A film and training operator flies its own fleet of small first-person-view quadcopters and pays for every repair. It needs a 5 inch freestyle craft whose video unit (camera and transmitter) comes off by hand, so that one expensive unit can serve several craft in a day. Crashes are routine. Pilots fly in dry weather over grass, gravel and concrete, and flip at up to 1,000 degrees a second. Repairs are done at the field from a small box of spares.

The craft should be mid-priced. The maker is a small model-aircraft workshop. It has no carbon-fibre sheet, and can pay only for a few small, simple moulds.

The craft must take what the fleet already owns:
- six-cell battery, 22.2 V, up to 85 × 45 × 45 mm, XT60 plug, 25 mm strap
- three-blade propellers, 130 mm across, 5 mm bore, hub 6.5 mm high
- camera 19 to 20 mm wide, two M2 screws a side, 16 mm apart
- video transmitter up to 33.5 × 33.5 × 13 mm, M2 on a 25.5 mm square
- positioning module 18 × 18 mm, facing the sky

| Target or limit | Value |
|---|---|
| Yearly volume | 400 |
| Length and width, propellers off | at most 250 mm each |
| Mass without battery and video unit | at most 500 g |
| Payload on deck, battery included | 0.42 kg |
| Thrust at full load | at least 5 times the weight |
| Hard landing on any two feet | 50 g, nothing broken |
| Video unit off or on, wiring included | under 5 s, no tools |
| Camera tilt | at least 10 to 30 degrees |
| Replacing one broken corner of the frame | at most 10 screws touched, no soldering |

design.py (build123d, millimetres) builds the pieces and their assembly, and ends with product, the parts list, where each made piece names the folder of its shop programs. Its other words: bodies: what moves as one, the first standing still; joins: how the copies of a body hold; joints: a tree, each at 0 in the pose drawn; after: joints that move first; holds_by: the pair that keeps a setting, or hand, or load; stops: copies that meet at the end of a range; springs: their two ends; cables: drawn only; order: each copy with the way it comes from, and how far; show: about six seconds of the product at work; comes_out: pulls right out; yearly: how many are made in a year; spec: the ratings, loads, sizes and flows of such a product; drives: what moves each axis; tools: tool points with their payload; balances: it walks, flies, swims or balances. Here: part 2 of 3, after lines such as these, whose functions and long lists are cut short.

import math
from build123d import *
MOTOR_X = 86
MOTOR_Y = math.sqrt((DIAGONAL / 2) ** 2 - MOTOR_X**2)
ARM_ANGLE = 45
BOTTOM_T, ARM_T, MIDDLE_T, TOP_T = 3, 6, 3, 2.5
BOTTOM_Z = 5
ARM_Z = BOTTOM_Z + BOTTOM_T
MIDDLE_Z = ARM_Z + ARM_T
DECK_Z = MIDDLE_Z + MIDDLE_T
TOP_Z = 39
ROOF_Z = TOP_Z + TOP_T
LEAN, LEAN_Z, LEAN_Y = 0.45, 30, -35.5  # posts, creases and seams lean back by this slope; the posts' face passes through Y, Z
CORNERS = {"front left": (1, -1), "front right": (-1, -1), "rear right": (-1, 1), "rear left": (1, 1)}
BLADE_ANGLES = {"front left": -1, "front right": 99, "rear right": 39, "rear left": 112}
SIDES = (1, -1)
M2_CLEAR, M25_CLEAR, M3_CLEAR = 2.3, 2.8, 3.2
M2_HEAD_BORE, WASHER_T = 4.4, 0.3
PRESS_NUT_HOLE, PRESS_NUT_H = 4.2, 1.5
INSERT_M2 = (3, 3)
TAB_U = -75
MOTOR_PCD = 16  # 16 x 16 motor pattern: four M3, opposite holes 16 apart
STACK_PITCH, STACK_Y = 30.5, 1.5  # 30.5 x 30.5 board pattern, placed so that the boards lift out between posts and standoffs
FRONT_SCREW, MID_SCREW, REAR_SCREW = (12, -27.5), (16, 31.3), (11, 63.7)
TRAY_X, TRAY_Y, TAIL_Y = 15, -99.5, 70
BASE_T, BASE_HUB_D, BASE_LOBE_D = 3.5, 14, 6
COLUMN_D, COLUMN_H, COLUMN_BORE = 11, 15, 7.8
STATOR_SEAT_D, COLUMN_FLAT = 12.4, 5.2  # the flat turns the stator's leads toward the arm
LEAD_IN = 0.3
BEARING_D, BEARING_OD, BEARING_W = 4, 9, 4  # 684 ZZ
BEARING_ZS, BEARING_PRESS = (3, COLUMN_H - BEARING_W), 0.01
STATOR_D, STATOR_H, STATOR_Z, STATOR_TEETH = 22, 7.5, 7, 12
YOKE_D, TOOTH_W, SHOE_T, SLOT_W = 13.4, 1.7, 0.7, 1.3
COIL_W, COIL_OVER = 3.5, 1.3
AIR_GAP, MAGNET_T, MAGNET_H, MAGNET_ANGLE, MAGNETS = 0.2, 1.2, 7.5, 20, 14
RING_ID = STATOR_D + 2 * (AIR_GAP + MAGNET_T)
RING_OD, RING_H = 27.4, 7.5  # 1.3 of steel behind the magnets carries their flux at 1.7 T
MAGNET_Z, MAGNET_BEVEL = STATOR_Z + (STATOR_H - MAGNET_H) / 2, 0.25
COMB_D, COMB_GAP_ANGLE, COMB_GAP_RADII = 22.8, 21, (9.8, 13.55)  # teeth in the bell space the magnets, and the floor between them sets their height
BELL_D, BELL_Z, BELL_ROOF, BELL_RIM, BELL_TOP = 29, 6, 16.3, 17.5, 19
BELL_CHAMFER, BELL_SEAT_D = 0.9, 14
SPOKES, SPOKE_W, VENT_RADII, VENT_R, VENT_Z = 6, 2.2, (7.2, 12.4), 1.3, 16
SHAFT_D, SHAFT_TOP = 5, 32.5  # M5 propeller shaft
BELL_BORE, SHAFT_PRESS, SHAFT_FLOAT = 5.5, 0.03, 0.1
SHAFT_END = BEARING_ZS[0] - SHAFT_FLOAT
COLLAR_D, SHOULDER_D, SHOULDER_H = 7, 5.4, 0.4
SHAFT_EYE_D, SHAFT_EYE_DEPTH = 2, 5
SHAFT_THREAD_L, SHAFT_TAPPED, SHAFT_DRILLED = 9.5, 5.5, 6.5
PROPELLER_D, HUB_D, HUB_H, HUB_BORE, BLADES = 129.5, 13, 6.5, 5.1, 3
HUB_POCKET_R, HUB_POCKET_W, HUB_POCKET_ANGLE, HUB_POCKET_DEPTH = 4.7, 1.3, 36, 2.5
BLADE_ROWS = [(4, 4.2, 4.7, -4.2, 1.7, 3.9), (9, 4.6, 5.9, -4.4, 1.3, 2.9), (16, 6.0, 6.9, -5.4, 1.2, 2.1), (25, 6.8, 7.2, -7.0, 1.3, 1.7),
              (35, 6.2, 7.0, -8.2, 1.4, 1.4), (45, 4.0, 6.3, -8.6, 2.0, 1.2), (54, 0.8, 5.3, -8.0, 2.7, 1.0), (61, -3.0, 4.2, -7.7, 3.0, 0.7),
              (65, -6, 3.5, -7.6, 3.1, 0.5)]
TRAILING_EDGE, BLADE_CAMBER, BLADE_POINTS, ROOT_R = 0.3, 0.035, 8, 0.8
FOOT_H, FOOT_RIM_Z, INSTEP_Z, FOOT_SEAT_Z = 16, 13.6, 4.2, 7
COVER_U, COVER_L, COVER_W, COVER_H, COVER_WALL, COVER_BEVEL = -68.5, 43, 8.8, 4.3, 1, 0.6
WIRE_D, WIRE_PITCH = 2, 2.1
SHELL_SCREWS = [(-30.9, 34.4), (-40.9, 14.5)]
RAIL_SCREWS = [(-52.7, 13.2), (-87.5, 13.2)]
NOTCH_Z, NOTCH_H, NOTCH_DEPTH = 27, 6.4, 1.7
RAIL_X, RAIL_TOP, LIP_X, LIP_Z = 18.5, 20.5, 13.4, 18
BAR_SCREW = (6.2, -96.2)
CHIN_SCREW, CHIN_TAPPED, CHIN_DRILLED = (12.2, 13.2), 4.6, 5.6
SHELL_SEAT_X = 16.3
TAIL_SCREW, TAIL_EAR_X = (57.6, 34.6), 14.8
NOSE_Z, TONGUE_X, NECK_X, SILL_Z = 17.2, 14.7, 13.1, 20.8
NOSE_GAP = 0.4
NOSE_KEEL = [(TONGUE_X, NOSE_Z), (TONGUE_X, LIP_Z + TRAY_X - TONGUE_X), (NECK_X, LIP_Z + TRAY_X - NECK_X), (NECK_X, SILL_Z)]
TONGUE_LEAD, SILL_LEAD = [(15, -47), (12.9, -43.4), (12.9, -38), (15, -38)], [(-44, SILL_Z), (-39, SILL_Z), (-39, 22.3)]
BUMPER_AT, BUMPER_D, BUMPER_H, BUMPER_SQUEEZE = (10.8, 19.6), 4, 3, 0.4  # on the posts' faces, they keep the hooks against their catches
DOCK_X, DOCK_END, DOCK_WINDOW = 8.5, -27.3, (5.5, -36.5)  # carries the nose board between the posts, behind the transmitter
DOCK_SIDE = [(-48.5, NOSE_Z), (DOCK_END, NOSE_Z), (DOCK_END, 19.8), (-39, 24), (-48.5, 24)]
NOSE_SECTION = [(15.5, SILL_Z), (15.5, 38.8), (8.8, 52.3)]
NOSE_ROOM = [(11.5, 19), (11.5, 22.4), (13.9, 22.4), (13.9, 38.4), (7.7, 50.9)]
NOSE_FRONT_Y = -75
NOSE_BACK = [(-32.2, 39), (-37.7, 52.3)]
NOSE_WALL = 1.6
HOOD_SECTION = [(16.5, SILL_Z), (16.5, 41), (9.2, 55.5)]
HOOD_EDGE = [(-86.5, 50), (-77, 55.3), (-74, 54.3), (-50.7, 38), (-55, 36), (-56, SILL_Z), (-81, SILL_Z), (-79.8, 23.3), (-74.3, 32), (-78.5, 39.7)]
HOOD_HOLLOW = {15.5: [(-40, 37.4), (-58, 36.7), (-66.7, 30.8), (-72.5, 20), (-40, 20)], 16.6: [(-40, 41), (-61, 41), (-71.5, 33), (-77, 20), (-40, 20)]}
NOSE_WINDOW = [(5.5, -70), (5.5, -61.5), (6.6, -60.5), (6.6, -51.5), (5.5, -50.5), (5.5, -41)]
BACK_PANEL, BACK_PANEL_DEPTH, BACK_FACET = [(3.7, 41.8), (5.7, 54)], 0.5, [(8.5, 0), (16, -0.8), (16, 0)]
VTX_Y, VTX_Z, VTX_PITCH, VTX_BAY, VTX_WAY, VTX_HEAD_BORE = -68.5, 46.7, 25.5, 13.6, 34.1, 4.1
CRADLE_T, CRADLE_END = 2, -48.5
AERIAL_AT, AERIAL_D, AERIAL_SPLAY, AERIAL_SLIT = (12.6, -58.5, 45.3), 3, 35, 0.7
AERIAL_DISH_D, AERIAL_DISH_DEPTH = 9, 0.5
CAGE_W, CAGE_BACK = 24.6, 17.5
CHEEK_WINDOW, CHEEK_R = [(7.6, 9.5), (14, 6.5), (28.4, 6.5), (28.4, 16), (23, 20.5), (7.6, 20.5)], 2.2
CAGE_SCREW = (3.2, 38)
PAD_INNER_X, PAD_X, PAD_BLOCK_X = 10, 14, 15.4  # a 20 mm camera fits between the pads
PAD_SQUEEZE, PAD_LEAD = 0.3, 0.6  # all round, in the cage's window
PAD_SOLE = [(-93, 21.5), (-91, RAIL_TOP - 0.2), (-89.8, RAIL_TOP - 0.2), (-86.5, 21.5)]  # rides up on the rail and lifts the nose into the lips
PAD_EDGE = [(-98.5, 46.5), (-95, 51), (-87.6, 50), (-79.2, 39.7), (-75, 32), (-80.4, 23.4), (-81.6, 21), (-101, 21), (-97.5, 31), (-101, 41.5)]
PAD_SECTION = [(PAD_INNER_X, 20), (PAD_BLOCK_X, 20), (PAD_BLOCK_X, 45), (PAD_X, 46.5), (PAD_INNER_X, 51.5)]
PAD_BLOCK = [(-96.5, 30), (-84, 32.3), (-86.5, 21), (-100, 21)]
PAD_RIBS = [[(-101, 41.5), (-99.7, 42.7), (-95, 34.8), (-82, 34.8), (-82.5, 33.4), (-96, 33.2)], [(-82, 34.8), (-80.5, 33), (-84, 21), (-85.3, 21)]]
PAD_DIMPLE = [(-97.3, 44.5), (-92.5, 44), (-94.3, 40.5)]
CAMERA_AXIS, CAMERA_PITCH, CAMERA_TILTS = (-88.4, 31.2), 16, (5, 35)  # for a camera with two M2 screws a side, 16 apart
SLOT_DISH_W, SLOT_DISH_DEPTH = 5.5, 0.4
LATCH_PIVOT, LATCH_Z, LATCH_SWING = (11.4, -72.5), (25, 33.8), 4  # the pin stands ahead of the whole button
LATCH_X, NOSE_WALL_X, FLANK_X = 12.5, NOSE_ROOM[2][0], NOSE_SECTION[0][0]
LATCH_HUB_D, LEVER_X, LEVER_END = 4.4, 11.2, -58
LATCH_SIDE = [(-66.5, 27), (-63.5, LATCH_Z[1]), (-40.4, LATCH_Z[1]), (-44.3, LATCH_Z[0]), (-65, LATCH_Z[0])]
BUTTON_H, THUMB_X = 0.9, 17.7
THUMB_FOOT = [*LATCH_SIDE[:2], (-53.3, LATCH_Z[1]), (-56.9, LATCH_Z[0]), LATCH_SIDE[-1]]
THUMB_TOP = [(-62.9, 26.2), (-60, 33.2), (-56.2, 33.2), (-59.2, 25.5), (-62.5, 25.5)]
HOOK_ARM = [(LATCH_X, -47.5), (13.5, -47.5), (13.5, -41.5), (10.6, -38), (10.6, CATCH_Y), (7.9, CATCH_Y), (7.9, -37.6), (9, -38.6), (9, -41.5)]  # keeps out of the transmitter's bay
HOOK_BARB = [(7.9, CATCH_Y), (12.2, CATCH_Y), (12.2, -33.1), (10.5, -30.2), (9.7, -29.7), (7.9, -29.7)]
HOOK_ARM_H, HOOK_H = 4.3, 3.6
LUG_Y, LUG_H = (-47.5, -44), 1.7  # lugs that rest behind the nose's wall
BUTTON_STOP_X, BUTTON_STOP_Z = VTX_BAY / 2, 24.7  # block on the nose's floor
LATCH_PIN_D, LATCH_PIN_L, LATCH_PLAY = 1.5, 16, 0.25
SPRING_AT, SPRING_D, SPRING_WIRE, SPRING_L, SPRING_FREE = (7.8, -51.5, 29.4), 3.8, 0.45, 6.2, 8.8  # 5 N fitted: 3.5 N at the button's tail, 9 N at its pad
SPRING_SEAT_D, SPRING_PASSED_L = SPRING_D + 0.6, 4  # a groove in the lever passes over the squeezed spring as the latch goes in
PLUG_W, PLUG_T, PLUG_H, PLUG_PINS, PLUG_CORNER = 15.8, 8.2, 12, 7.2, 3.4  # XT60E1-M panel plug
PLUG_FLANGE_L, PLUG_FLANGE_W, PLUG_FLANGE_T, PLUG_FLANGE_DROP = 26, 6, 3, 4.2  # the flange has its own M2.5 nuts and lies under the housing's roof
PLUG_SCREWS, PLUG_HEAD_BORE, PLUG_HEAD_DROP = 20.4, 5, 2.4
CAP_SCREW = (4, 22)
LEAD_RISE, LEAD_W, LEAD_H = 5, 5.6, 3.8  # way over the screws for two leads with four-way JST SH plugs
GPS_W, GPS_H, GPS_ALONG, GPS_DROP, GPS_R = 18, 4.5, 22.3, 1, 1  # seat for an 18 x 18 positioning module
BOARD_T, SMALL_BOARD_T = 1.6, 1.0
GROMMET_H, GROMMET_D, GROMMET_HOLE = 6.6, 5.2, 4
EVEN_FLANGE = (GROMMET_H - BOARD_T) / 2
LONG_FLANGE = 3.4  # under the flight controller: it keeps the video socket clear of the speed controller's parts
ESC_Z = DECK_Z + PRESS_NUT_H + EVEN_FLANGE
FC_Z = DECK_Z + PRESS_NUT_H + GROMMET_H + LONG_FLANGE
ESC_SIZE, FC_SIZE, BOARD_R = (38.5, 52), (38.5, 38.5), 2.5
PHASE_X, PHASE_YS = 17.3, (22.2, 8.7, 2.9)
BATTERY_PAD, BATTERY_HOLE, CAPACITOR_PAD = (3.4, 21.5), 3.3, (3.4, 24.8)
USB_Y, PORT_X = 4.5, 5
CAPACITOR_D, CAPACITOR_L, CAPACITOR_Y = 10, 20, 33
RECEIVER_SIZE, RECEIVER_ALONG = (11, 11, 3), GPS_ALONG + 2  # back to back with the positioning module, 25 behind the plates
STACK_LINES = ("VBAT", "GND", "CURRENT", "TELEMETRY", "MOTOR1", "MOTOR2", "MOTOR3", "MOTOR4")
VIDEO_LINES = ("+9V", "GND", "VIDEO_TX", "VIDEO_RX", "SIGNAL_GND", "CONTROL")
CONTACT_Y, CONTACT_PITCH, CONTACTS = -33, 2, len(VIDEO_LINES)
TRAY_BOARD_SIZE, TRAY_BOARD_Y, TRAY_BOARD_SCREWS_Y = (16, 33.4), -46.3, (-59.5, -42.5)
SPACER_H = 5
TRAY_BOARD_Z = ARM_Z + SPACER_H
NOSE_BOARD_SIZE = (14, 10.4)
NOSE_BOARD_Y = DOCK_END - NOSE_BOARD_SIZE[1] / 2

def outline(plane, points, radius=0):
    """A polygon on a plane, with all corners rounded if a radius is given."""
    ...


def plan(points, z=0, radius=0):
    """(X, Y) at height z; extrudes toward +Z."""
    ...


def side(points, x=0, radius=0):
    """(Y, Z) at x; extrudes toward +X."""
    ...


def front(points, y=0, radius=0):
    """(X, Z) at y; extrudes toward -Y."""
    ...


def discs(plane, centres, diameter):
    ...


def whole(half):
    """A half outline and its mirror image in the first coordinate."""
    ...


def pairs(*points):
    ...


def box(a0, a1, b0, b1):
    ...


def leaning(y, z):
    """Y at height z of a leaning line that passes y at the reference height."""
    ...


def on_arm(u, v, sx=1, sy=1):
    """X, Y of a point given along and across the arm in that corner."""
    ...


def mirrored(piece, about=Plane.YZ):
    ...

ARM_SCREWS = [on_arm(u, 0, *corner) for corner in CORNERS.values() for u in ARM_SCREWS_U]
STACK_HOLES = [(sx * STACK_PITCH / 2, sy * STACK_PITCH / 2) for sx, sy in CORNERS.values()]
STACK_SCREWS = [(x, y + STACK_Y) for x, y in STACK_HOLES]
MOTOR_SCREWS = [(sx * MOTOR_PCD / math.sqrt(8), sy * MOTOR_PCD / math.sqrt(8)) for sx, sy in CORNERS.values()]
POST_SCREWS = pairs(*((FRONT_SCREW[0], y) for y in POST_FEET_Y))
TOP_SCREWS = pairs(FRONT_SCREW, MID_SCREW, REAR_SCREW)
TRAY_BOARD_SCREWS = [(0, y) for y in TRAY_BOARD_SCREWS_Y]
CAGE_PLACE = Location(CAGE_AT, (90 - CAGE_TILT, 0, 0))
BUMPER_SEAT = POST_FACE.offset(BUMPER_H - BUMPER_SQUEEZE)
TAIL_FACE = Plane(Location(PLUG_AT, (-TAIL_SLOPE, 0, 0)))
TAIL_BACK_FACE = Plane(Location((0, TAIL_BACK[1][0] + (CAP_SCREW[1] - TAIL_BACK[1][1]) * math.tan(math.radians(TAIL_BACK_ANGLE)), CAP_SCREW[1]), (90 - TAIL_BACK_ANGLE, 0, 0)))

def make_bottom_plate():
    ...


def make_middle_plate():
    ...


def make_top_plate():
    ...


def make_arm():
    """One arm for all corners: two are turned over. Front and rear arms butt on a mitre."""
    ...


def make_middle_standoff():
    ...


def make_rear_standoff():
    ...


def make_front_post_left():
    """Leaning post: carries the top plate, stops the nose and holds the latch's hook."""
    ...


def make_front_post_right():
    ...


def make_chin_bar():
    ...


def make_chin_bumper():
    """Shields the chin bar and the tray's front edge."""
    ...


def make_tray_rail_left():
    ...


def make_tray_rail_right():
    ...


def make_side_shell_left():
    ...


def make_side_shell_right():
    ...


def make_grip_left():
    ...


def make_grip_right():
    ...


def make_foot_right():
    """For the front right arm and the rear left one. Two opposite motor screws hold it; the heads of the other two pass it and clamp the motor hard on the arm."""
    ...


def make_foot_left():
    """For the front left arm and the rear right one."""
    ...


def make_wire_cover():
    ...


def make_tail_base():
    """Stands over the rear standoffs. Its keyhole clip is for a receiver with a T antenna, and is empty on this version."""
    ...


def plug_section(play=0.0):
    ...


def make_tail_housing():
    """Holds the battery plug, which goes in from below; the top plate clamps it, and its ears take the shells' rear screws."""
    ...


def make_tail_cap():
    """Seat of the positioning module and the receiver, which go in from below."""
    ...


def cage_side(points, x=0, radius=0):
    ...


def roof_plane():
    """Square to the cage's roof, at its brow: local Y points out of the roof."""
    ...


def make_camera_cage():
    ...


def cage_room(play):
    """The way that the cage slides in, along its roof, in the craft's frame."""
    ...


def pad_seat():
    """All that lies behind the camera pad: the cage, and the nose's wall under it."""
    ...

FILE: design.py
def camera_arcs(width):
    """Both screws of a side swing about the camera's axis."""
    with BuildSketch(Plane.YZ.offset(PAD_INNER_X)) as arcs:
        for upright in (90, 270):
            with BuildLine(mode=Mode.PRIVATE) as way:
                CenterArc(CAMERA_AXIS, CAMERA_PITCH / 2, upright - CAMERA_TILTS[1], CAMERA_TILTS[1] - CAMERA_TILTS[0])
            SlotArc(way.edge(), width)
    return arcs.sketch


def camera_slots():
    with BuildPart() as slots:
        extrude(camera_arcs(M2_CLEAR), PAD_BLOCK_X - PAD_INNER_X + 0.5, dir=(1, 0, 0), taper=-1)
    return slots.part


def make_camera_pad_left():
    """Soft side mount of the camera, pressed into the cage's window."""
    with BuildPart() as plug:
        extrude(offset(cage_side(CHEEK_WINDOW, PAD_INNER_X, CHEEK_R), PAD_SQUEEZE, mode=Mode.PRIVATE), CAGE_W / 2 - PAD_INNER_X)
        chamfer(plug.edges().group_by(Axis.X)[0], PAD_LEAD)
    with BuildPart() as pad:
        extrude(side(PAD_EDGE, PAD_INNER_X), PAD_X - PAD_INNER_X, taper=1)
        extrude(side(PAD_BLOCK, PAD_X), PAD_BLOCK_X - PAD_X, taper=30)
        for rib in PAD_RIBS:
            extrude(side(rib, PAD_X - 0.5), 1.3, taper=3)
        extrude(front(PAD_SECTION, -70), 40, mode=Mode.INTERSECT)
        add(pad_seat(), mode=Mode.SUBTRACT)
        add(plug.part.moved(CAGE_PLACE))
        extrude(side(PAD_SOLE, CAGE_W / 2), 2.4, taper=1)
        extrude(side(PAD_DIMPLE, PAD_X - 0.8), 3, mode=Mode.SUBTRACT)
        extrude(camera_arcs(SLOT_DISH_W), SLOT_DISH_DEPTH, dir=(1, 0, 0), mode=Mode.SUBTRACT)
        add(camera_slots(), mode=Mode.SUBTRACT)
    return pad.part


def make_camera_pad_right():
    return mirrored(make_camera_pad_left())


def pressed(x, y):
    """Where a point of the left latch lies when its button is fully pressed."""
    arm = (Vector(x, y) - Vector(LATCH_PIVOT)).rotate(Axis.Z, LATCH_SWING)
    return LATCH_PIVOT[0] + arm.X, LATCH_PIVOT[1] + arm.Y


def make_nose_shell():
    back_y = lambda z: leaning(LEAN_Y - NOSE_GAP, z)
    (knee_y, knee_z), (crown_y, crown_z) = NOSE_BACK
    (pivot_x, pivot_y), hub = LATCH_PIVOT, LATCH_HUB_D / 2 + LATCH_PLAY
    low, high = LATCH_Z[0] - LATCH_PLAY, LATCH_Z[1] + LATCH_PLAY
    wall_x, bay_y = VTX_BAY / 2 + CRADLE_T, VTX_Y + VTX_PITCH / 2
    vtx_screws = [(VTX_Y, VTX_Z), (VTX_Y + VTX_PITCH, VTX_Z)]
    bulkhead = Plane(CAGE_PLACE).offset(-CAGE_BACK)
    back = Plane((0, knee_y, knee_z), x_dir=(1, 0, 0), z_dir=(0, crown_z - knee_z, knee_y - crown_y))
    (eave_x, eave_z), (ridge_x, _) = NOSE_SECTION[1:]
    face = [pressed(LATCH_X, y) for y in (CRADLE_END, LUG_Y[1])]
    stop = [(BUTTON_STOP_X, face[0][1]), *face, (BUTTON_STOP_X, face[1][1])]
    (tip_y, tip_z), (top_y, _), *_, (heel_y, _) = LATCH_SIDE
    button_way = [(tip_y - 2 * LATCH_PLAY, tip_z), (top_y - LATCH_PLAY, high), (-25, high), (-25, low), (heel_y - LATCH_PLAY, low)]
    with BuildPart() as hood:
        extrude(front(whole(HOOD_SECTION), -50), 40)
        extrude(side(HOOD_EDGE), 20, both=True, mode=Mode.INTERSECT)
        extrude(plan(box(-7.5, 7.5, -73.5, -50), crown_z), 5, mode=Mode.SUBTRACT)
        for s in SIDES:
            loft([side(points, s * x) for x, points in HOOD_HOLLOW.items()], ruled=True, mode=Mode.SUBTRACT)
    with BuildPart() as room:
        extrude(front(whole(NOSE_ROOM), -25), 60)
        inside = [(-85, 15), (-25, 15), (-25, knee_z + 0.5), (knee_y - NOSE_WALL, knee_z + 0.5), (crown_y - NOSE_WALL, crown_z), (-85, crown_z)]
        extrude(side(inside), 20, both=True, mode=Mode.INTERSECT)
        extrude(outline(bulkhead, box(-14, 14, 33.5, 50)), -NOSE_WALL, mode=Mode.SUBTRACT)
        for s in SIDES:
            extrude(side(box(-72, CRADLE_END, 15, 36.5), s * VTX_BAY / 2), s * CRADLE_T, mode=Mode.SUBTRACT)
            extrude(discs(Plane.YZ.offset(s * VTX_BAY / 2), [SPRING_AT[1:]], SPRING_D + 2.2), s * (CRADLE_T + 0.5), mode=Mode.SUBTRACT)
            extrude(discs(Plane.YZ.offset(s * VTX_BAY / 2), vtx_screws, 6.5), s * 8, mode=Mode.SUBTRACT)
            for z0, z1 in ((15, low), (high, 39)):
                extrude(side(box(pivot_y - hub, pivot_y + hub, z0, z1), s * wall_x), s * 7, mode=Mode.SUBTRACT)
            extrude(plan([(s * x, y) for x, y in stop]), BUTTON_STOP_Z, dir=(0, 0, 1), mode=Mode.SUBTRACT)
            extrude(side(box(stop[0][1], -38, 15, NOSE_ROOM[1][1]), s * BUTTON_STOP_X), s * 5, mode=Mode.SUBTRACT)
    with BuildPart() as dock:
        extrude(side(DOCK_SIDE), DOCK_X, both=True)
        chamfer(dock.edges().filter_by(Axis.Z).group_by(Axis.Y)[-1], LEAD_IN)
        extrude(plan(box(-VTX_BAY / 2, VTX_BAY / 2, -60, -20), DOCK_SIDE[2][1]), 10, mode=Mode.SUBTRACT)
    with BuildPart() as shell:
        extrude(front(whole([*NOSE_KEEL, *NOSE_SECTION]), -30), 52)
        edge = [(-80, NOSE_Z), (back_y(NOSE_Z), NOSE_Z), (back_y(knee_z - 1.4), knee_z - 1.4), (knee_y, knee_z), (crown_y, crown_z), (NOSE_FRONT_Y, crown_z),
                (NOSE_FRONT_Y, 40), (-73, 32), (-79, 23), (-80, SILL_Z)]
        extrude(side(edge), 20, both=True, mode=Mode.INTERSECT)
        for s in SIDES:
            slope = Plane((s * eave_x, AERIAL_AT[1], eave_z), x_dir=(0, 1, 0), z_dir=(s * (crown_z - eave_z), 0, eave_x - ridge_x))
            dish = slope.to_local_coords(Vector(s * AERIAL_AT[0], *AERIAL_AT[1:]))
            extrude(discs(slope, [(dish.X, dish.Y)], AERIAL_DISH_D), -AERIAL_DISH_DEPTH, taper=45, mode=Mode.SUBTRACT)
            across = Plane(back.origin, x_dir=(1, 0, 0), z_dir=-back.y_dir)
            extrude(outline(across, [(s * x, depth) for x, depth in BACK_FACET]), 20, both=True, mode=Mode.SUBTRACT)
        add(hood.part)
        add(room.part, mode=Mode.SUBTRACT)
        add(cage_room(0.15), mode=Mode.SUBTRACT)
        add(dock.part)
        extrude(plan(box(-VTX_BAY / 2, VTX_BAY / 2, bay_y - VTX_WAY / 2, bay_y + VTX_WAY / 2), NOSE_Z), 10, mode=Mode.SUBTRACT)
        extrude(plan(whole(NOSE_WINDOW), crown_z - 3), 8, mode=Mode.SUBTRACT)
        extrude(outline(back, whole([(x, (knee_z - z) / abs(back.y_dir.Z)) for x, z in BACK_PANEL])), -BACK_PANEL_DEPTH, taper=45, mode=Mode.SUBTRACT)
        extrude(discs(bulkhead, pairs(CAGE_SCREW), M2_CLEAR), -NOSE_WALL, mode=Mode.SUBTRACT)
        extrude(discs(bulkhead.offset(-NOSE_WALL), pairs(CAGE_SCREW), M2_HEAD_BORE), -4, mode=Mode.SUBTRACT)
        extrude(discs(Plane.YZ, vtx_screws, M2_CLEAR), 20, both=True, mode=Mode.SUBTRACT)
        w, l = NOSE_BOARD_SIZE
        extrude(plan(box(-w / 2 - 0.15, w / 2 + 0.15, DOCK_END - l - 0.15, DOCK_END), NOSE_Z), SMALL_BOARD_T, mode=Mode.SUBTRACT)
        extrude(plan(box(-DOCK_WINDOW[0], DOCK_WINDOW[0], DOCK_WINDOW[1], DOCK_END), NOSE_Z), 3, mode=Mode.SUBTRACT)
        for s in SIDES:
            pivot = [(s * pivot_x, pivot_y)]
            extrude(side(button_way, s * NOSE_WALL_X), s * 5, mode=Mode.SUBTRACT)
            extrude(outline(BUMPER_SEAT, box(s * DOCK_X, s * NOSE_WALL_X, -6, 6)), -5, mode=Mode.SUBTRACT)
            extrude(plan([(s * x, y) for x, y in TONGUE_LEAD]), SILL_Z, dir=(0, 0, 1), mode=Mode.SUBTRACT)
            extrude(side(SILL_LEAD, s * NECK_X), s * 5, mode=Mode.SUBTRACT)
            extrude(discs(Plane.XY.offset(SILL_Z), pivot, LATCH_PIN_D), LATCH_PIN_L, mode=Mode.SUBTRACT)
            extrude(discs(Plane.XY, pivot, LATCH_PIN_D + 0.3), SILL_Z, mode=Mode.SUBTRACT)
            extrude(discs(Plane.YZ.offset(s * SPRING_AT[0]), [SPRING_AT[1:]], SPRING_D + 0.4), s * 4, mode=Mode.SUBTRACT)
            extrude(discs(Plane.YZ.offset(s * wall_x), vtx_screws, VTX_HEAD_BORE), s * 10, mode=Mode.SUBTRACT)
            aerial = Plane((s * AERIAL_AT[0], *AERIAL_AT[1:]), z_dir=(s * math.sin(math.radians(AERIAL_SPLAY)), 0, math.cos(math.radians(AERIAL_SPLAY))))
            extrude(discs(aerial, [(0, 0)], AERIAL_D), 5, both=True, mode=Mode.SUBTRACT)
            extrude(side(box(AERIAL_AT[1] - AERIAL_SLIT / 2, AERIAL_AT[1] + AERIAL_SLIT / 2, AERIAL_AT[2], 54)), s * 15, mode=Mode.SUBTRACT)
    return shell.part


def make_latch_left():
    """Swings about an upright pin. The spring holds its lugs against the nose's wall, and its hook snaps into the front post."""
    height = LATCH_Z[1] - LATCH_Z[0]
    with BuildPart() as latch:
        extrude(side(LATCH_SIDE, LATCH_X), FLANK_X - LATCH_X)
        extrude(side(LATCH_SIDE, FLANK_X), BUTTON_H, taper=35)
        loft([side(THUMB_FOOT, FLANK_X), side(THUMB_TOP, THUMB_X)], ruled=True)
        with BuildSketch(Plane.XY.offset(LATCH_Z[0])):
            add(plan(box(LEVER_X, LATCH_PIVOT[0] + LATCH_HUB_D / 2, LATCH_PIVOT[1], LEVER_END)))
            with Locations(LATCH_PIVOT):
                Circle(LATCH_HUB_D / 2)
        extrude(amount=height)
        extrude(plan(HOOK_ARM, LATCH_Z[0]), HOOK_ARM_H)
        extrude(plan(HOOK_BARB, NOTCH_Z - HOOK_H / 2), HOOK_H)
        extrude(plan(box(LATCH_X, NOSE_WALL_X, *LUG_Y), LATCH_Z[0] - LUG_H), height + 2 * LUG_H)
        with Locations(LATCH_PIVOT):
            Hole((LATCH_PIN_D + LATCH_PLAY) / 2)
        extrude(discs(Plane.YZ.offset(SPRING_AT[0] + SPRING_L), [SPRING_AT[1:]], SPRING_SEAT_D), -2, mode=Mode.SUBTRACT)
        groove = box(LEVER_X, SPRING_AT[0] + SPRING_PASSED_L, LATCH_PIVOT[1] + LATCH_HUB_D / 2, LEVER_END)
        extrude(plan(groove, SPRING_AT[2]), SPRING_SEAT_D / 2, both=True, mode=Mode.SUBTRACT)
    return latch.part


def make_latch_right():
    return mirrored(make_latch_left())


def tube(outer, inner, height, z=0):
    with BuildPart() as ring:
        with BuildSketch(Plane.XY.offset(z)):
            Circle(outer / 2)
            Circle(inner / 2, mode=Mode.SUBTRACT)
        extrude(amount=height)
    return ring.part


def make_latch_spring():
    return tube(SPRING_D, SPRING_D - 2 * SPRING_WIRE, SPRING_L)


# ================================================================ motor and propeller
def base_section():
    b, c, e = (BEARING_OD - BEARING_PRESS) / 2, COLUMN_D / 2 - 0.02, LEAD_IN
    low, high = BEARING_ZS[0] + BEARING_W, BEARING_ZS[1]
    rim = (MOTOR_PCD + BASE_LOBE_D) / 2 + 0.5
    return [(b + e, 0), (rim, 0), (rim, BASE_T), (STATOR_SEAT_D / 2, BASE_T), (STATOR_SEAT_D / 2, STATOR_Z), (c, STATOR_Z), (c, COLUMN_H - e), (c - e, COLUMN_H),
            (b + e, COLUMN_H), (b, COLUMN_H - e), (b, high), (COLUMN_BORE / 2, high), (COLUMN_BORE / 2, low), (b, low), (b, e)]


def base_plan():
    with BuildSketch() as clover:
        Circle(BASE_HUB_D / 2)
        with Locations(*MOTOR_SCREWS):
            Circle(BASE_LOBE_D / 2)
        fillet(clover.vertices().filter_by(lambda p: abs(math.hypot(p.X, p.Y) - BASE_HUB_D / 2) < 0.01 and abs(p.Y) > 0.01), 2.1)
    return clover.sketch


def make_motor_base():
    with BuildPart() as base:
        revolve(front(base_section()), Axis.Z)
        extrude(base_plan(), COLUMN_H, mode=Mode.INTERSECT)
        extrude(plan(box(-COLUMN_D, -COLUMN_FLAT, -COLUMN_D, COLUMN_D), STATOR_Z), COLUMN_H, mode=Mode.SUBTRACT)
        with Locations(*MOTOR_SCREWS):
            Hole(1.5)
    return base.part


def make_stator_core():
    with BuildPart() as core:
        with BuildSketch():
            Circle(STATOR_D / 2)
            Circle(STATOR_D / 2 - SHOE_T, mode=Mode.SUBTRACT)
            with PolarLocations(STATOR_D / 2, STATOR_TEETH, 180 / STATOR_TEETH):
                Rectangle(3, SLOT_W, mode=Mode.SUBTRACT)
            with PolarLocations((STATOR_D + YOKE_D) / 4 - SHOE_T / 2, STATOR_TEETH):
                Rectangle((STATOR_D - YOKE_D) / 2, TOOTH_W)
            Circle(YOKE_D / 2)
            Circle(COLUMN_D / 2, mode=Mode.SUBTRACT)
            add(plan(box(-COLUMN_D / 2 - 0.5, -COLUMN_FLAT - 0.02, -2, 2)))
        extrude(amount=STATOR_H)
    return core.part


def make_stator_winding():
    inner, outer = YOKE_D / 2 + 0.2, STATOR_D / 2 - SHOE_T - 0.25
    with BuildPart() as coil:
        with BuildSketch(Plane.YZ.offset(inner)):
            with Locations((0, STATOR_H / 2)):
                RectangleRounded(COIL_W, STATOR_H + 2 * COIL_OVER, 1.2)
                Rectangle(TOOTH_W, STATOR_H, mode=Mode.SUBTRACT)
        extrude(amount=outer - inner)
    with BuildPart() as winding:
        with PolarLocations(0, STATOR_TEETH):
            add(coil.part)
        add(tube(2 * outer - 1.5, 2 * outer - 4, 0.8, -COIL_OVER - 0.4))
    return winding.part


def make_magnet():
    with BuildPart() as magnet:
        revolve(front(box(RING_ID / 2 - MAGNET_T, RING_ID / 2, 0, MAGNET_H)), Axis.Z, MAGNET_ANGLE)
        chamfer(magnet.edges().filter_by(Axis.Z), MAGNET_BEVEL)
    return magnet.part


def make_flux_ring():
    with BuildPart() as ring:
        add(tube(RING_OD - 0.04, RING_ID, RING_H))
        chamfer(ring.edges().group_by(Axis.Z)[-1].sort_by(SortBy.RADIUS)[-1], LEAD_IN)
    return ring.part


def bell_section():
    r, seat, bore, e = BELL_D / 2, BELL_Z + RING_H, BELL_BORE / 2, LEAD_IN
    return [(RING_OD / 2, BELL_Z), (r - e, BELL_Z), (r, BELL_Z + e), (r, BELL_RIM - BELL_CHAMFER), (r - BELL_CHAMFER, BELL_RIM), (BELL_SEAT_D / 2, BELL_TOP), (bore, BELL_TOP),
            (bore, BELL_ROOF + e), (bore + e, BELL_ROOF), (COMB_D / 2, BELL_ROOF), (COMB_D / 2, seat), (RING_OD / 2, seat)]


def comb_gap():
    """The seat of one magnet's end, between two teeth."""
    with BuildSketch() as gap:
        Circle(COMB_GAP_RADII[1])
        Circle(COMB_GAP_RADII[0], mode=Mode.SUBTRACT)
        flanks = (Vector(BELL_D, 0).rotate(Axis.Z, (MAGNET_ANGLE + s * COMB_GAP_ANGLE) / 2) for s in (-1, 1))
        add(plan([(0, 0), *((flank.X, flank.Y) for flank in flanks)]), mode=Mode.INTERSECT)
        fillet(gap.vertices(), VENT_R)
    return gap.sketch


def bell_vents():
    with BuildSketch() as vents:
        Circle(VENT_RADII[1])
        Circle(VENT_RADII[0], mode=Mode.SUBTRACT)
        with PolarLocations(sum(VENT_RADII) / 2, SPOKES):
            Rectangle(VENT_RADII[1], SPOKE_W, mode=Mode.SUBTRACT)
        fillet(vents.vertices(), VENT_R)
    return vents.sketch


def make_motor_bell():
    with BuildPart() as bell:
        revolve(front(bell_section()), Axis.Z)
        with BuildSketch(Plane.XY.offset(VENT_Z)):
            add(bell_vents())
        extrude(amount=BELL_TOP - VENT_Z, mode=Mode.SUBTRACT)
        with BuildSketch(Plane.XY.offset(BELL_Z + RING_H)):
            with PolarLocations(0, MAGNETS):
                add(comb_gap())
        extrude(amount=MAGNET_Z + MAGNET_H - BELL_Z - RING_H, mode=Mode.SUBTRACT)
    return bell.part


def shaft_section():
    j, seat, r, e = BEARING_D / 2, (BELL_BORE + SHAFT_PRESS) / 2, SHAFT_D / 2, LEAD_IN
    end, collar = SHAFT_END, COLUMN_H + SHOULDER_H
    return [(0, end), (j - e, end), (j, end + e), (j, COLUMN_H), (SHOULDER_D / 2, COLUMN_H), (SHOULDER_D / 2, collar), (COLLAR_D / 2, collar), (COLLAR_D / 2, BELL_ROOF),
            (seat, BELL_ROOF), (seat, BELL_TOP - e), (r, BELL_TOP), (r, SHAFT_TOP - 0.5), (r - 0.5, SHAFT_TOP), (0, SHAFT_TOP)]


def make_motor_shaft():
    with BuildPart() as shaft:
        revolve(front(shaft_section()), Axis.Z)
        with Locations((0, 0, SHAFT_TOP)):
            Hole(SHAFT_EYE_D / 2, SHAFT_EYE_DEPTH)
        with Locations(Location((0, 0, SHAFT_END), (180, 0, 0))):
            Hole(1, SHAFT_TAPPED)
            Hole(0.8, SHAFT_DRILLED)
    return shaft.part

def blade_line(row, along, rise=0.0):
    """A point of a blade section's camber line, from 0 at the leading edge to 1 at the trailing edge, lifted by rise."""
    _, lead_y, lead_z, trail_y, trail_z, _ = row
    bow = 4 * along * (1 - along) * BLADE_CAMBER * (lead_y - trail_y)
    return lead_y + along * (trail_y - lead_y), lead_z + along * (trail_z - lead_z) + bow + rise


def blade_section(row):
    """An aerofoil with a round nose, thickest at a third of its chord, and a thin trailing edge."""
    half = lambda along: 1.3 * (row[-1] - TRAILING_EDGE / 3) * math.sqrt(along) * (1 - along) + TRAILING_EDGE / 2 * along
    stations = [(k / BLADE_POINTS) ** 2 for k in range(1, BLADE_POINTS + 1)]
    upper, lower = ([blade_line(row, along, s * half(along)) for along in stations] for s in SIDES)
    points = [*reversed(upper), blade_line(row, 0), *lower]
    with BuildSketch(Plane.YZ.offset(row[0])) as section:
        with BuildLine():
            add(Edge.make_spline([Vector(point) for point in points], parameters=list(range(len(points)))))
            Line(lower[-1], upper[-1])
        make_face()
    return section.sketch


def make_propeller_ccw():
    with BuildPart() as blade:
        loft([blade_section(row) for row in BLADE_ROWS[:2]], ruled=True)
        loft([blade_section(row) for row in BLADE_ROWS[1:]])
    with BuildPart() as propeller:
        with BuildSketch(Plane.XY.offset(-ROOT_R).rotated((0, 0, 180))):
            Circle(HUB_D / 2)
        extrude(amount=HUB_H + 3 * ROOT_R, taper=0.6)
        with PolarLocations(0, BLADES):
            add(blade.part)
        roots = propeller.faces().filter_by(GeomType.CONE).edges().filter_by(GeomType.BSPLINE).sort_by(SortBy.LENGTH)[-BLADES:]
        fillet(roots, ROOT_R)
        extrude(discs(Plane.XY, [(0, 0)], PROPELLER_D), 2 * HUB_H, mode=Mode.INTERSECT)
        extrude(discs(Plane.XY.offset(HUB_H), [(0, 0)], HUB_D + 3 * ROOT_R), HUB_H, mode=Mode.SUBTRACT)
        extrude(discs(Plane.XY, [(0, 0)], HUB_BORE), HUB_H, taper=-0.5, mode=Mode.SUBTRACT)
        with BuildSketch(Plane.XY.offset(HUB_H)):
            with BuildLine(mode=Mode.PRIVATE) as way:
                CenterArc((0, 0), HUB_POCKET_R, 180 - HUB_POCKET_ANGLE / 2, HUB_POCKET_ANGLE)
            with PolarLocations(0, BLADES):
                SlotArc(way.edge(), HUB_POCKET_W)
        extrude(amount=-HUB_POCKET_DEPTH, taper=2, mode=Mode.SUBTRACT)
    return propeller.part


def make_propeller_cw():
    return mirrored(make_propeller_ccw(), Plane.XZ)


# ================================================================ boards
def bare_board(size, thickness, radius, holes=(), hole_d=0):
    with BuildPart() as board:
        with BuildSketch():
            RectangleRounded(*size, radius)
            if holes:
                with Locations(*holes):
                    Circle(hole_d / 2, mode=Mode.SUBTRACT)
        extrude(amount=thickness)
    return board.part


def make_speed_controller():
    with BuildPart() as board:
        add(bare_board(ESC_SIZE, BOARD_T, BOARD_R, STACK_HOLES, GROMMET_HOLE))
        with Locations(*pairs(BATTERY_PAD)):
            Hole(BATTERY_HOLE / 2)
    return board.part


def make_flight_controller():
    return bare_board(FC_SIZE, BOARD_T, BOARD_R, STACK_HOLES, GROMMET_HOLE)


def make_tray_board():
    return bare_board(TRAY_BOARD_SIZE, SMALL_BOARD_T, 1, [(0, y - TRAY_BOARD_Y) for y in TRAY_BOARD_SCREWS_Y], 2.2)


def make_nose_board():
    return bare_board(NOSE_BOARD_SIZE, SMALL_BOARD_T, 1)


# ================================================================ bought parts
def screw(d, length, head, key, key_top, key_depth):
    """head: its outline (radius, height) from the shank outward and up."""
    with BuildPart() as part:
        revolve(front([(0, -length), (0.4 * d, -length), (d / 2, 0.1 * d - length), *head, (0, key_top)]), Axis.Z)
        with BuildSketch(Plane.XY.offset(key_top)):
            RegularPolygon(key / 2, 6, major_radius=False)
        extrude(amount=-key_depth, mode=Mode.SUBTRACT)
    return part.part


def make_button_screw(length):
    return screw(3, length, [(1.5, 0), (2.85, 0), (2.85, 0.25), (2.6, 0.66), (2, 1.25), (1.25, 1.65)], 2, 1.65, 1.1)


def make_sunk_screw(length):
    return screw(3, length, [(1.5, -1.86), (3.36, 0)], 2, 0, 1.1)


def make_cap_screw(d, length):
    r = {2: 1.9, 2.5: 2.25}[d]
    return screw(d, length, [(d / 2, 0), (r, 0), (r, d - 0.2), (r - 0.2, d)], d - 0.5, d, d / 2)


def nut(d, flats, height, collar=None):
    with BuildPart() as part:
        with BuildSketch():
            RegularPolygon(flats / 2, 6, major_radius=False)
        extrude(amount=height)
        if collar:
            with Locations((0, 0, height)):
                Cone(*collar, align=(Align.CENTER, Align.CENTER, Align.MIN))
        Hole(d / 2)
    return part.part


def make_press_nut():
    with BuildPart() as part:
        revolve(front([(1.5, -0.9), (PRESS_NUT_HOLE / 2, -0.9), (PRESS_NUT_HOLE / 2, 0), (3.15, 0), (3.15, PRESS_NUT_H), (1.5, PRESS_NUT_H)]), Axis.Z)
    return part.part


def make_latch_pin():
    with BuildPart() as pin:
        Cylinder(LATCH_PIN_D / 2 + 0.02, LATCH_PIN_L, align=(Align.CENTER, Align.CENTER, Align.MIN))
        chamfer(pin.edges().filter_by(GeomType.CIRCLE), 0.15)
        Hole(LATCH_PIN_D / 2 - 0.3)
    return pin.part


def make_grommet(flange=EVEN_FLANGE):
    r, neck = GROMMET_D / 2, GROMMET_HOLE / 2
    with BuildPart() as grommet:
        revolve(front([(1.5, 0), (r, 0), (r, flange), (neck, flange), (neck, flange + BOARD_T), (r, flange + BOARD_T), (r, GROMMET_H), (1.5, GROMMET_H)]), Axis.Z)
    return grommet.part


def make_offset_grommet():
    return make_grommet(LONG_FLANGE)


def make_battery_plug():
    with BuildPart() as plug:
        extrude(plug_section(), -PLUG_H)
        with BuildSketch(Plane.XY.offset(-PLUG_FLANGE_DROP)):
            SlotOverall(PLUG_FLANGE_L, PLUG_FLANGE_W)
            with Locations(*pairs((PLUG_SCREWS / 2, 0))):
                Circle(2.5 / 2, mode=Mode.SUBTRACT)
        extrude(amount=-PLUG_FLANGE_T)
        extrude(plug_section(-0.7), -8, mode=Mode.SUBTRACT)
        extrude(discs(Plane.XY.offset(-2.5), pairs((PLUG_PINS / 2, 0)), 3.5), -PLUG_H - 1)
    return plug.part


def make_bumper():
    with BuildPart() as bumper:
        Cone(0.85 * BUMPER_D / 2, BUMPER_D / 2, BUMPER_H, align=(Align.CENTER, Align.CENTER, Align.MAX))
    return bumper.part


def make_capacitor():
    with BuildPart() as can:
        Cylinder(CAPACITOR_D / 2, CAPACITOR_L, align=(Align.CENTER, Align.CENTER, Align.MIN))
        fillet(can.edges().filter_by(GeomType.CIRCLE), 0.6)
    return can.part


def make_receiver():
    with BuildPart() as receiver:
        Box(*RECEIVER_SIZE, align=(Align.CENTER, Align.CENTER, Align.MIN))
        with Locations((2.5, 3.5, RECEIVER_SIZE[2])):
            Box(3, 3, 3.5, align=(Align.CENTER, Align.CENTER, Align.MIN))
    return receiver.part


def make_positioning_module():
    with BuildPart() as module:
        Box(GPS_W, GPS_W, GPS_H, align=(Align.CENTER, Align.CENTER, Align.MAX))
    return module.part


def make_contact_block():
    height = NOSE_Z - TRAY_BOARD_Z - SMALL_BOARD_T
    with BuildPart() as block:
        Box(CONTACTS * CONTACT_PITCH + 1, 6, 2, align=(Align.CENTER, Align.CENTER, Align.MIN))
        for k in range(CONTACTS):
            extrude(side([(-2.5, 2), (-0.4, height), (0.4, height), (2, 2)], (k - (CONTACTS - 1) / 2) * CONTACT_PITCH), 0.45, both=True)
    return block.part


# ================================================================ places
UNDER = Rot(180, 0, 0)
ARM_PLACES = [Pos(sx * MOTOR_X, sy * MOTOR_Y) * Rot(0, 0, sy * (90 - sx * (90 - ARM_ANGLE))) for sx, sy in CORNERS.values()]
MOTORS = [place * Pos(0, 0, MIDDLE_Z) for place in ARM_PLACES]
ROTORS = [Pos(sx * MOTOR_X, sy * MOTOR_Y, MIDDLE_Z) * Rot(0, 0, BLADE_ANGLES[name]) for name, (sx, sy) in CORNERS.items()]
HOME = Location()


def flank(s, x, y, z):
    """A place on the left or right side, with Z pointing outward."""
    return Location((s * x, y, z), (0, s * 90, 0))


if __name__ == "__main__":
    arm, foot_left, foot_right, wire_cover = make_arm(), make_foot_left(), make_foot_right(), make_wire_cover()
    middle_standoff, rear_standoff = make_middle_standoff(), make_rear_standoff()
    motor_base, stator_core, stator_winding = make_motor_base(), make_stator_core(), make_stator_winding()
    motor_bell, flux_ring, magnet, motor_shaft = make_motor_bell(), make_flux_ring(), make_magnet(), make_motor_shaft()
    inner_ring, outer_ring = tube(5.6, BEARING_D, BEARING_W), tube(BEARING_OD, 5.9, BEARING_W)
    propeller_cw, propeller_ccw = make_propeller_cw(), make_propeller_ccw()
    propeller_nut, stack_nut = nut(5, 8, 4.7, (3.75, 3.2, 1.5)), nut(3, 5.5, 2.4, (2.6, 2.2, 1.6))
    press_nut = make_press_nut()
    arm_screw, motor_screw, frame_screw = make_button_screw(14), make_button_screw(10), make_button_screw(8)
    top_screw, stack_screw = make_sunk_screw(8), make_sunk_screw(22)
    small_screw, board_screw, plug_screw = make_cap_screw(2, 5), make_cap_screw(2, 3), make_cap_screw(2.5, 5)
    small_insert, bumper = tube(INSERT_M2[0], 2, INSERT_M2[1], -INSERT_M2[1]), make_bumper()
    shaft_washer, spacer = tube(5, 2.2, WASHER_T), nut(2, 4, SPACER_H)
    grommet, offset_grommet = make_grommet(), make_offset_grommet()
    latch_pin, latch_spring = make_latch_pin(), make_latch_spring()
    tail_face, tail_back = TAIL_FACE.location, TAIL_BACK_FACE.location

    assembly = Compound(children=[
        Pos(0, 0, BOTTOM_Z) * make_bottom_plate(),  # Bottom plate-1
        Pos(0, 0, MIDDLE_Z) * make_middle_plate(),  # Middle plate-1
        Pos(0, 0, TOP_Z) * make_top_plate(),  # Top plate-1
        *[place * Pos(0, 0, ARM_Z + ARM_T / 2) * (HOME if sx * sy > 0 else UNDER) * arm for place, (sx, sy) in zip(ARM_PLACES, CORNERS.values())],  # Arm
        *[Pos(x, y, DECK_Z) * press_nut for x, y in [*ARM_SCREWS, *STACK_SCREWS]],  # Press nut
        *[Pos(x, y, BOTTOM_Z) * UNDER * arm_screw for x, y in ARM_SCREWS],  # Arm screw
        *[Pos(x, y, DECK_Z) * middle_standoff for x, y in pairs(MID_SCREW)],  # Middle standoff
        *[Pos(x, y, ARM_Z) * rear_standoff for x, y in pairs(REAR_SCREW)],  # Rear standoff
        HOME * make_front_post_left(),  # Front post left-1
        HOME * make_front_post_right(),  # Front post right-1
        HOME * make_chin_bar(),  # Chin bar-1
        *[Pos(x, y, MIDDLE_Z) * UNDER * frame_screw for x, y in pairs(MID_SCREW)],  # Frame screw
        *[Pos(x, y, BOTTOM_Z) * UNDER * frame_screw for x, y in [*pairs(REAR_SCREW, BAR_SCREW), *POST_SCREWS]],  # Frame screw
        *[Pos(x, y, ROOF_Z - 0.04) * top_screw for x, y in TOP_SCREWS],  # Top screw
        HOME * make_chin_bumper(),  # Chin bumper-1
        HOME * make_tray_rail_left(),  # Tray rail left-1
        HOME * make_tray_rail_right(),  # Tray rail right-1
        HOME * make_side_shell_left(),  # Side shell left-1
        HOME * make_side_shell_right(),  # Side shell right-1
        *[Location((x, TRAY_Y - 1.3, z), (90, 0, 0)) * small_screw for x, z in pairs(CHIN_SCREW)],  # Chin screw
        *[flank(s, RAIL_X - 2.2, y, z) * small_screw for s in SIDES for y, z in RAIL_SCREWS],  # Rail screw
        *[flank(s, SHELL_SEAT_X, y, z) * small_screw for s in SIDES for y, z in [*SHELL_SCREWS, TAIL_SCREW]],  # Shell screw
        Pos(0, 0, ROOF_Z) * make_grip_left(),  # Grip left-1
        Pos(0, 0, ROOF_Z) * make_grip_right(),  # Grip right-1
        *[place * foot_left for place in ARM_PLACES[0::2]],  # Foot left
        *[place * foot_right for place in ARM_PLACES[1::2]],  # Foot right
        *[place * Pos(COVER_U, 0, MIDDLE_Z) * wire_cover for place in ARM_PLACES],  # Wire cover
        *[place * Pos(*at, ARM_Z if (n + k) % 2 else FOOT_SEAT_Z) * UNDER * motor_screw for n, place in enumerate(ARM_PLACES) for k, at in enumerate(MOTOR_SCREWS)],  # Motor screw
        *[place * motor_base for place in MOTORS],  # Motor base
        *[place * Pos(0, 0, STATOR_Z) * stator_core for place in MOTORS],  # Stator core
        *[place * Pos(0, 0, STATOR_Z) * stator_winding for place in MOTORS],  # Stator winding
        *[place * Pos(0, 0, z) * outer_ring for place in MOTORS for z in BEARING_ZS],  # Bearing outer ring
        *[place * Pos(0, 0, z) * inner_ring for place in MOTORS for z in BEARING_ZS],  # Bearing inner ring
        *[place * motor_shaft for place in ROTORS],  # Motor shaft
        *[place * motor_bell for place in ROTORS],  # Motor bell
        *[place * Pos(0, 0, BELL_Z) * flux_ring for place in ROTORS],  # Flux ring
        *[place * Pos(0, 0, MAGNET_Z) * Rot(0, 0, k * 360 / MAGNETS) * magnet for place in ROTORS for k in range(MAGNETS)],  # Magnet
        *[place * Pos(0, 0, SHAFT_END) * UNDER * shaft_washer for place in ROTORS],  # Shaft washer
        *[place * Pos(0, 0, SHAFT_END - WASHER_T) * UNDER * small_screw for place in ROTORS],  # Shaft screw
        *[place * Pos(0, 0, BELL_TOP) * propeller_cw for place in ROTORS[0::2]],  # Propeller CW
        *[place * Pos(0, 0, BELL_TOP) * propeller_ccw for place in ROTORS[1::2]],  # Propeller CCW
        *[place * Pos(0, 0, BELL_TOP + HUB_H) * propeller_nut for place in ROTORS],  # Propeller nut
        *[Pos(x, y, MIDDLE_Z + 0.04) * UNDER * stack_screw for x, y in STACK_SCREWS],  # Stack screw
        *[Pos(x, y, DECK_Z + PRESS_NUT_H) * grommet for x, y in STACK_SCREWS],  # Grommet
        *[Pos(x, y, DECK_Z + PRESS_NUT_H + GROMMET_H) * offset_grommet for x, y in STACK_SCREWS],  # Offset grommet
        *[Pos(x, y, DECK_Z + PRESS_NUT_H + 2 * GROMMET_H) * stack_nut for x, y in STACK_SCREWS],  # Stack nut
        Pos(0, STACK_Y, ESC_Z) * make_speed_controller(),  # Speed controller-1
        Pos(0, STACK_Y, FC_Z) * make_flight_controller(),  # Flight controller-1
        Location((0, CAPACITOR_Y, ARM_Z + CAPACITOR_D / 2), (-90, 0, 0)) * make_capacitor(),  # Capacitor-1
        *[Pos(x, y, ARM_Z) * spacer for x, y in TRAY_BOARD_SCREWS],  # Spacer
        Pos(0, TRAY_BOARD_Y, TRAY_BOARD_Z) * make_tray_board(),  # Tray board-1
        Pos(0, CONTACT_Y, TRAY_BOARD_Z + SMALL_BOARD_T) * make_contact_block(),  # Contact block-1
        *[Pos(x, y, TRAY_BOARD_Z + SMALL_BOARD_T) * board_screw for x, y in TRAY_BOARD_SCREWS],  # Board screw
        *[Pos(x, y, BOTTOM_Z) * UNDER * small_screw for x, y in TRAY_BOARD_SCREWS],  # Spacer screw
        HOME * make_tail_base(),  # Tail base-1
        HOME * make_tail_housing(),  # Tail housing-1
        HOME * make_tail_cap(),  # Tail cap-1
        tail_face * Pos(0, GPS_ALONG, -GPS_DROP) * make_positioning_module(),  # Positioning module-1
        tail_face * Pos(0, RECEIVER_ALONG, -GPS_DROP - GPS_H) * UNDER * make_receiver(),  # Receiver-1
        tail_face * make_battery_plug(),  # Battery plug-1
        *[tail_face * Pos(s * PLUG_SCREWS / 2, 0, -PLUG_HEAD_DROP) * plug_screw for s in SIDES],  # Plug screw
        *[flank(s, TAIL_EAR_X, *TAIL_SCREW) * small_insert for s in SIDES],  # Tail insert
        *[tail_back * Pos(s * CAP_SCREW[0], 0, 0) * small_insert for s in SIDES],  # Tail insert
        *[tail_back * Pos(s * CAP_SCREW[0], 0, 1.5) * small_screw for s in SIDES],  # Cap screw
        HOME * make_nose_shell(),  # Nose shell-1
        CAGE_PLACE * make_camera_cage(),  # Camera cage-1
        HOME * make_camera_pad_left(),  # Camera pad left-1
        HOME * make_camera_pad_right(),  # Camera pad right-1
        *[CAGE_PLACE * Pos(x, y, -CAGE_BACK - NOSE_WALL) * UNDER * small_screw for x, y in pairs(CAGE_SCREW)],  # Cage screw
        Pos(0, NOSE_BOARD_Y, NOSE_Z) * make_nose_board(),  # Nose board-1
        HOME * make_latch_left(),  # Latch left-1
        HOME * make_latch_right(),  # Latch right-1
        *[Pos(s * LATCH_PIVOT[0], LATCH_PIVOT[1], SILL_Z) * latch_pin for s in SIDES],  # Latch pin
        *[flank(s, *SPRING_AT) * latch_spring for s in SIDES],  # Latch spring
        *[BUMPER_SEAT.location * Pos(s * BUMPER_AT[0], 0, 0) * bumper for s in SIDES],  # Nose bumper
    ])


# ================================================================ product
def copies(name, *numbers):
    return [f"{name}-{n}" for n in numbers]


def span(name, first, last):
    return copies(name, *range(first, last + 1))


def made(folder, material, finish, **more):
    return {"folder": folder, "material": material, "finish": finish, **more}


def thread(male, d, pitch, start, end):
    return {"male": male, "d": d, "pitch": pitch, "from": list(start), "to": list(end)}


def put(names, way, travel=40):
    return {"put": [names] if isinstance(names, str) else names, "from": list(way), "travel": travel}


def on_stack(x, y, z):
    """A point given from the middle of the two control boards."""
    return x, y + STACK_Y, z


def cable(d, finish, *points):
    return {"d": d, "finish": finish, "through": [["frame", list(at), list(Vector(way).normalized())] for at, way in points]}


def phase_wire(sx, sy, k):
    """From the winding, along the arm under its cover and over the press nut to its pad on the speed controller; two of the three pass outside the grommet."""
    v = (1 - k) * WIRE_PITCH
    inward = (on_arm(-1, 0, sx, sy)[0] - sx * MOTOR_X, on_arm(-1, 0, sx, sy)[1] - sy * MOTOR_Y)
    low, high = MIDDLE_Z + WIRE_D / 2 + 0.1, ESC_Z - WIRE_D / 2
    at = lambda u, z, rise=0: ((*on_arm(u, v, sx, sy), z), (*inward, rise))
    under = lambda x, y, z, way: ((sx * x, sy * y, z), (sx * way[0], sy * way[1], way[2]))
    pad_y = PHASE_YS[k] + sy * STACK_Y
    ways = ([under(22.5, pad_y, high - 0.3, (-1, 0, 0)), under(PHASE_X, pad_y, high, (-1, 0, 0.1))],
            [under(22, 18.6, high - 0.1, (-1, -0.4, 0)), under(19, 14, high - 0.05, (0, -1, 0)), under(PHASE_X, pad_y, high, (-0.7, -1, 0))],
            [under(23, 16.6, high - 1.3, (-1, -0.15, -0.3)), under(19 - sy / 2, 13, DECK_Z + 1.05, (0, -1, 0)), under(19.3, pad_y + 4, DECK_Z + 1.2, (0, -1, 0.1)),
             under(PHASE_X, pad_y, high, (-0.8, -1, 0.6))])
    return cable(WIRE_D, "black rubber", at(-8.5, MIDDLE_Z + BASE_T + 0.9, -0.25), at(-14, low + 1.4, -0.35), at(-22, low), at(-60, low), at(COVER_U, low + 0.9, 0.35),
                 at(TAB_U - 2, DECK_Z + 3.1, 0.25), *ways[k])


def battery_lead(s):
    cup = TAIL_FACE.from_local_coords((s * PLUG_PINS / 2, -1, -PLUG_H - 3.5))
    height = ESC_Z + BOARD_T + BATTERY_LEAD_D / 2
    return cable(BATTERY_LEAD_D, "red rubber" if s > 0 else "black rubber", (cup, (0, -1, -0.35)), ((cup.X, 60, height - 0.6), (0, -1, 0)),
                 (on_stack(s * BATTERY_PAD[0], BATTERY_PAD[1], height), (0, -1, 0)))


def tail_lead(s, *end):
    """A four-way lead from the flight controller, between the plug's cups and through the tail's back wall."""
    rise = LEAD_RISE - s * 0.85
    return cable(1.6, "black plastic", (on_stack(s * PORT_X, FC_SIZE[1] / 2 - 0.5, FC_TOP), ASTERN), ((0, 50, 29.5 - s), (-s * 0.05, 1, -0.1)), ((0, 74, 27.2 - s * 0.85), (0, 1, 0)),
                 (TAIL_BACK_FACE.from_local_coords((0, rise, 0)), -TAIL_IN), (TAIL_BACK_FACE.from_local_coords((0, rise, -8)), -TAIL_IN), end)


def capacitor_leg(s):
    return cable(1, "black plastic", ((s * 2.5, CAPACITOR_Y, ARM_Z + CAPACITOR_D / 2), (0, -1, 0.5)), ((s * 2.9, 30.2, DECK_Z + 0.3), (0, -0.4, 1)),
                 (on_stack(s * CAPACITOR_PAD[0], CAPACITOR_PAD[1], ESC_Z - 0.4), (0, -1, 0.8)))


def core_colour(k):
    return ("red", "black", "white")[min(k, 2)] + " plastic"


def stack_core(k):
    """One core of the lead that loops from the speed controller's socket up to the flight controller's."""
    x = (k - (len(STACK_LINES) - 1) / 2) * SOCKET_PITCH
    return cable(CORE_D, core_colour(k), (on_stack(x, 0.5 - ESC_SIZE[1] / 2, ESC_TOP), AHEAD), (on_stack(x, -29.3, (ESC_TOP + FC_TOP) / 2), UP),
                 (on_stack(x, -25.5, FC_TOP), ASTERN), (on_stack(x, 0.5 - FC_SIZE[1] / 2, FC_TOP), ASTERN))


def video_core(k):
    """One core of the lead that passes beside that loop, down to the tray board."""
    x = ((len(VIDEO_LINES) - 1) / 2 - k) * SOCKET_PITCH
    return cable(CORE_D, core_colour(k), (on_stack(x, 0.5 - FC_SIZE[1] / 2, FC_Z - SOCKET_Z), (0.5, -1, 0)), (on_stack(5.6 + 0.8 * x, -24.3, FC_Z - SOCKET_Z + 0.3), (0.6, -1, -0.25)),
                 (on_stack(6.4 + 0.75 * x, -27.2, 22), (-0.1, 0, -1)), ((3 + x, -25.6, 14.5), (-0.6, 0, -1)),
                 ((x, TRAY_BOARD_Y + TRAY_BOARD_SIZE[1] / 2 - 0.5, TRAY_BOARD_Z - SOCKET_Z), (-0.2, -1, 0)))


def motor_steps(k):
    """Stator and rotor are built aside. The shaft goes through the upper bearing while a sleeve backs its inner ring through the empty lower seat;
    the lower bearing follows under a flat punch that bears on both its rings, with a fork behind the base's lobes and a pad behind the shaft."""
    # The finished rotor is balanced to G6.3 with putty between its magnets, which is left undrawn
    n = k + 1
    low, high = ([f"Bearing {ring} ring-{2 * k + j}" for ring in ("outer", "inner")] for j in (1, 2))
    rotor = [{"put": [f"Motor bell-{n}"]}, put(f"Motor shaft-{n}", DOWN), put(f"Flux ring-{n}", DOWN), put(span("Magnet", MAGNETS * k + 1, MAGNETS * n), DOWN)]
    motor = [{"put": [f"Motor base-{n}"]}, put(high, UP), put([f"Stator core-{n}", f"Stator winding-{n}"], UP), put(f"@rotor {n}", UP), put(low, DOWN),
             put(f"Shaft washer-{n}", DOWN), put(f"Shaft screw-{n}", DOWN)]
    return [{"group": f"rotor {n}", "steps": rotor}, {"group": f"motor {n}", "steps": motor}, put(f"@motor {n}", UP), put(FEET[k], DOWN),
            put(span("Motor screw", 4 * k + 1, 4 * n), DOWN)]


def motor_joins(k):
    n = k + 1
    return [[f"Stator core-{n}", f"Motor base-{n}", "glue"], [f"Motor shaft-{n}", f"Motor bell-{n}", "press"], [f"Flux ring-{n}", f"Motor bell-{n}", "glue"],
            *([name, f"Flux ring-{n}", "glue"] for name in span("Magnet", MAGNETS * k + 1, MAGNETS * n)),
            *([name, f"Motor base-{n}", "press"] for name in span("Bearing outer ring", 2 * k + 1, 2 * n)),
            *([name, f"Motor shaft-{n}", "press"] for name in span("Bearing inner ring", 2 * k + 1, 2 * n)),  # a push fit, so that the rotor pulls out
            [f"Shaft screw-{n}", f"Motor shaft-{n}", "glue"],  # removable thread locker, which all screws in metal take
            [f"Wire cover-{n}", f"Arm-{n}", "glue"]]  # double-sided tape


def rotor_body(k):
    n = k + 1
    return [*(f"{name}-{n}" for name in ("Motor shaft", "Motor bell", "Flux ring", "Shaft washer", "Shaft screw", "Propeller nut")), PROPELLERS[k],
            *span("Magnet", MAGNETS * k + 1, MAGNETS * n), *span("Bearing inner ring", 2 * k + 1, 2 * n)]


UP, DOWN, LEFT, RIGHT, AHEAD, ASTERN = (0, 0, 1), (0, 0, -1), (1, 0, 0), (-1, 0, 0), (0, -1, 0), (0, 1, 0)
PROPELLERS = ["Propeller CW-1", "Propeller CCW-1", "Propeller CW-2", "Propeller CCW-2"]
FEET = ["Foot left-1", "Foot right-1", "Foot left-2", "Foot right-2"]
CARBON, NYLON, ALLOY = "carbon laminate", "PA12", "aluminium 7075-T6"  # carbon is bought in ready cut, the arms with half their fibres lengthwise
CARBON_LOOK, NYLON_LOOK, ANODISED, BLACK_STEEL = "#232325 plastic", "#38383a plastic", "#1b1b1d anodised", "blackened steel"
STATOR = "wound stator 2207.5, 12 teeth, bore 11 with a flat, 1950 rpm/V on 22.2 V, 40 A"
SOCKET_Z, SOCKET_PITCH, CORE_D = 1.5, 1, 0.7  # JST SH
BATTERY_LEAD_D = 4.4  # 12 AWG
TAIL_OUT, TAIL_IN = TAIL_FACE.z_dir, TAIL_BACK_FACE.z_dir
CAGE_OUT = Plane(CAGE_PLACE).z_dir
CAGE_WAY = Plane(CAGE_PLACE * roof_plane().location).z_dir
ESC_TOP, FC_TOP = (z + BOARD_T + SOCKET_Z for z in (ESC_Z, FC_Z))
NOSE_TRAVEL = 70
SPIN = {name: sx * sy * 1080 for name, (sx, sy) in CORNERS.items()}

product = {
    "name": "5 inch FPV freestyle quadcopter with quick-release nose",
    "yearly": 400,
    "balances": True,
    "pieces": {
        "Bottom plate": made("bottom_plate", CARBON, CARBON_LOOK),
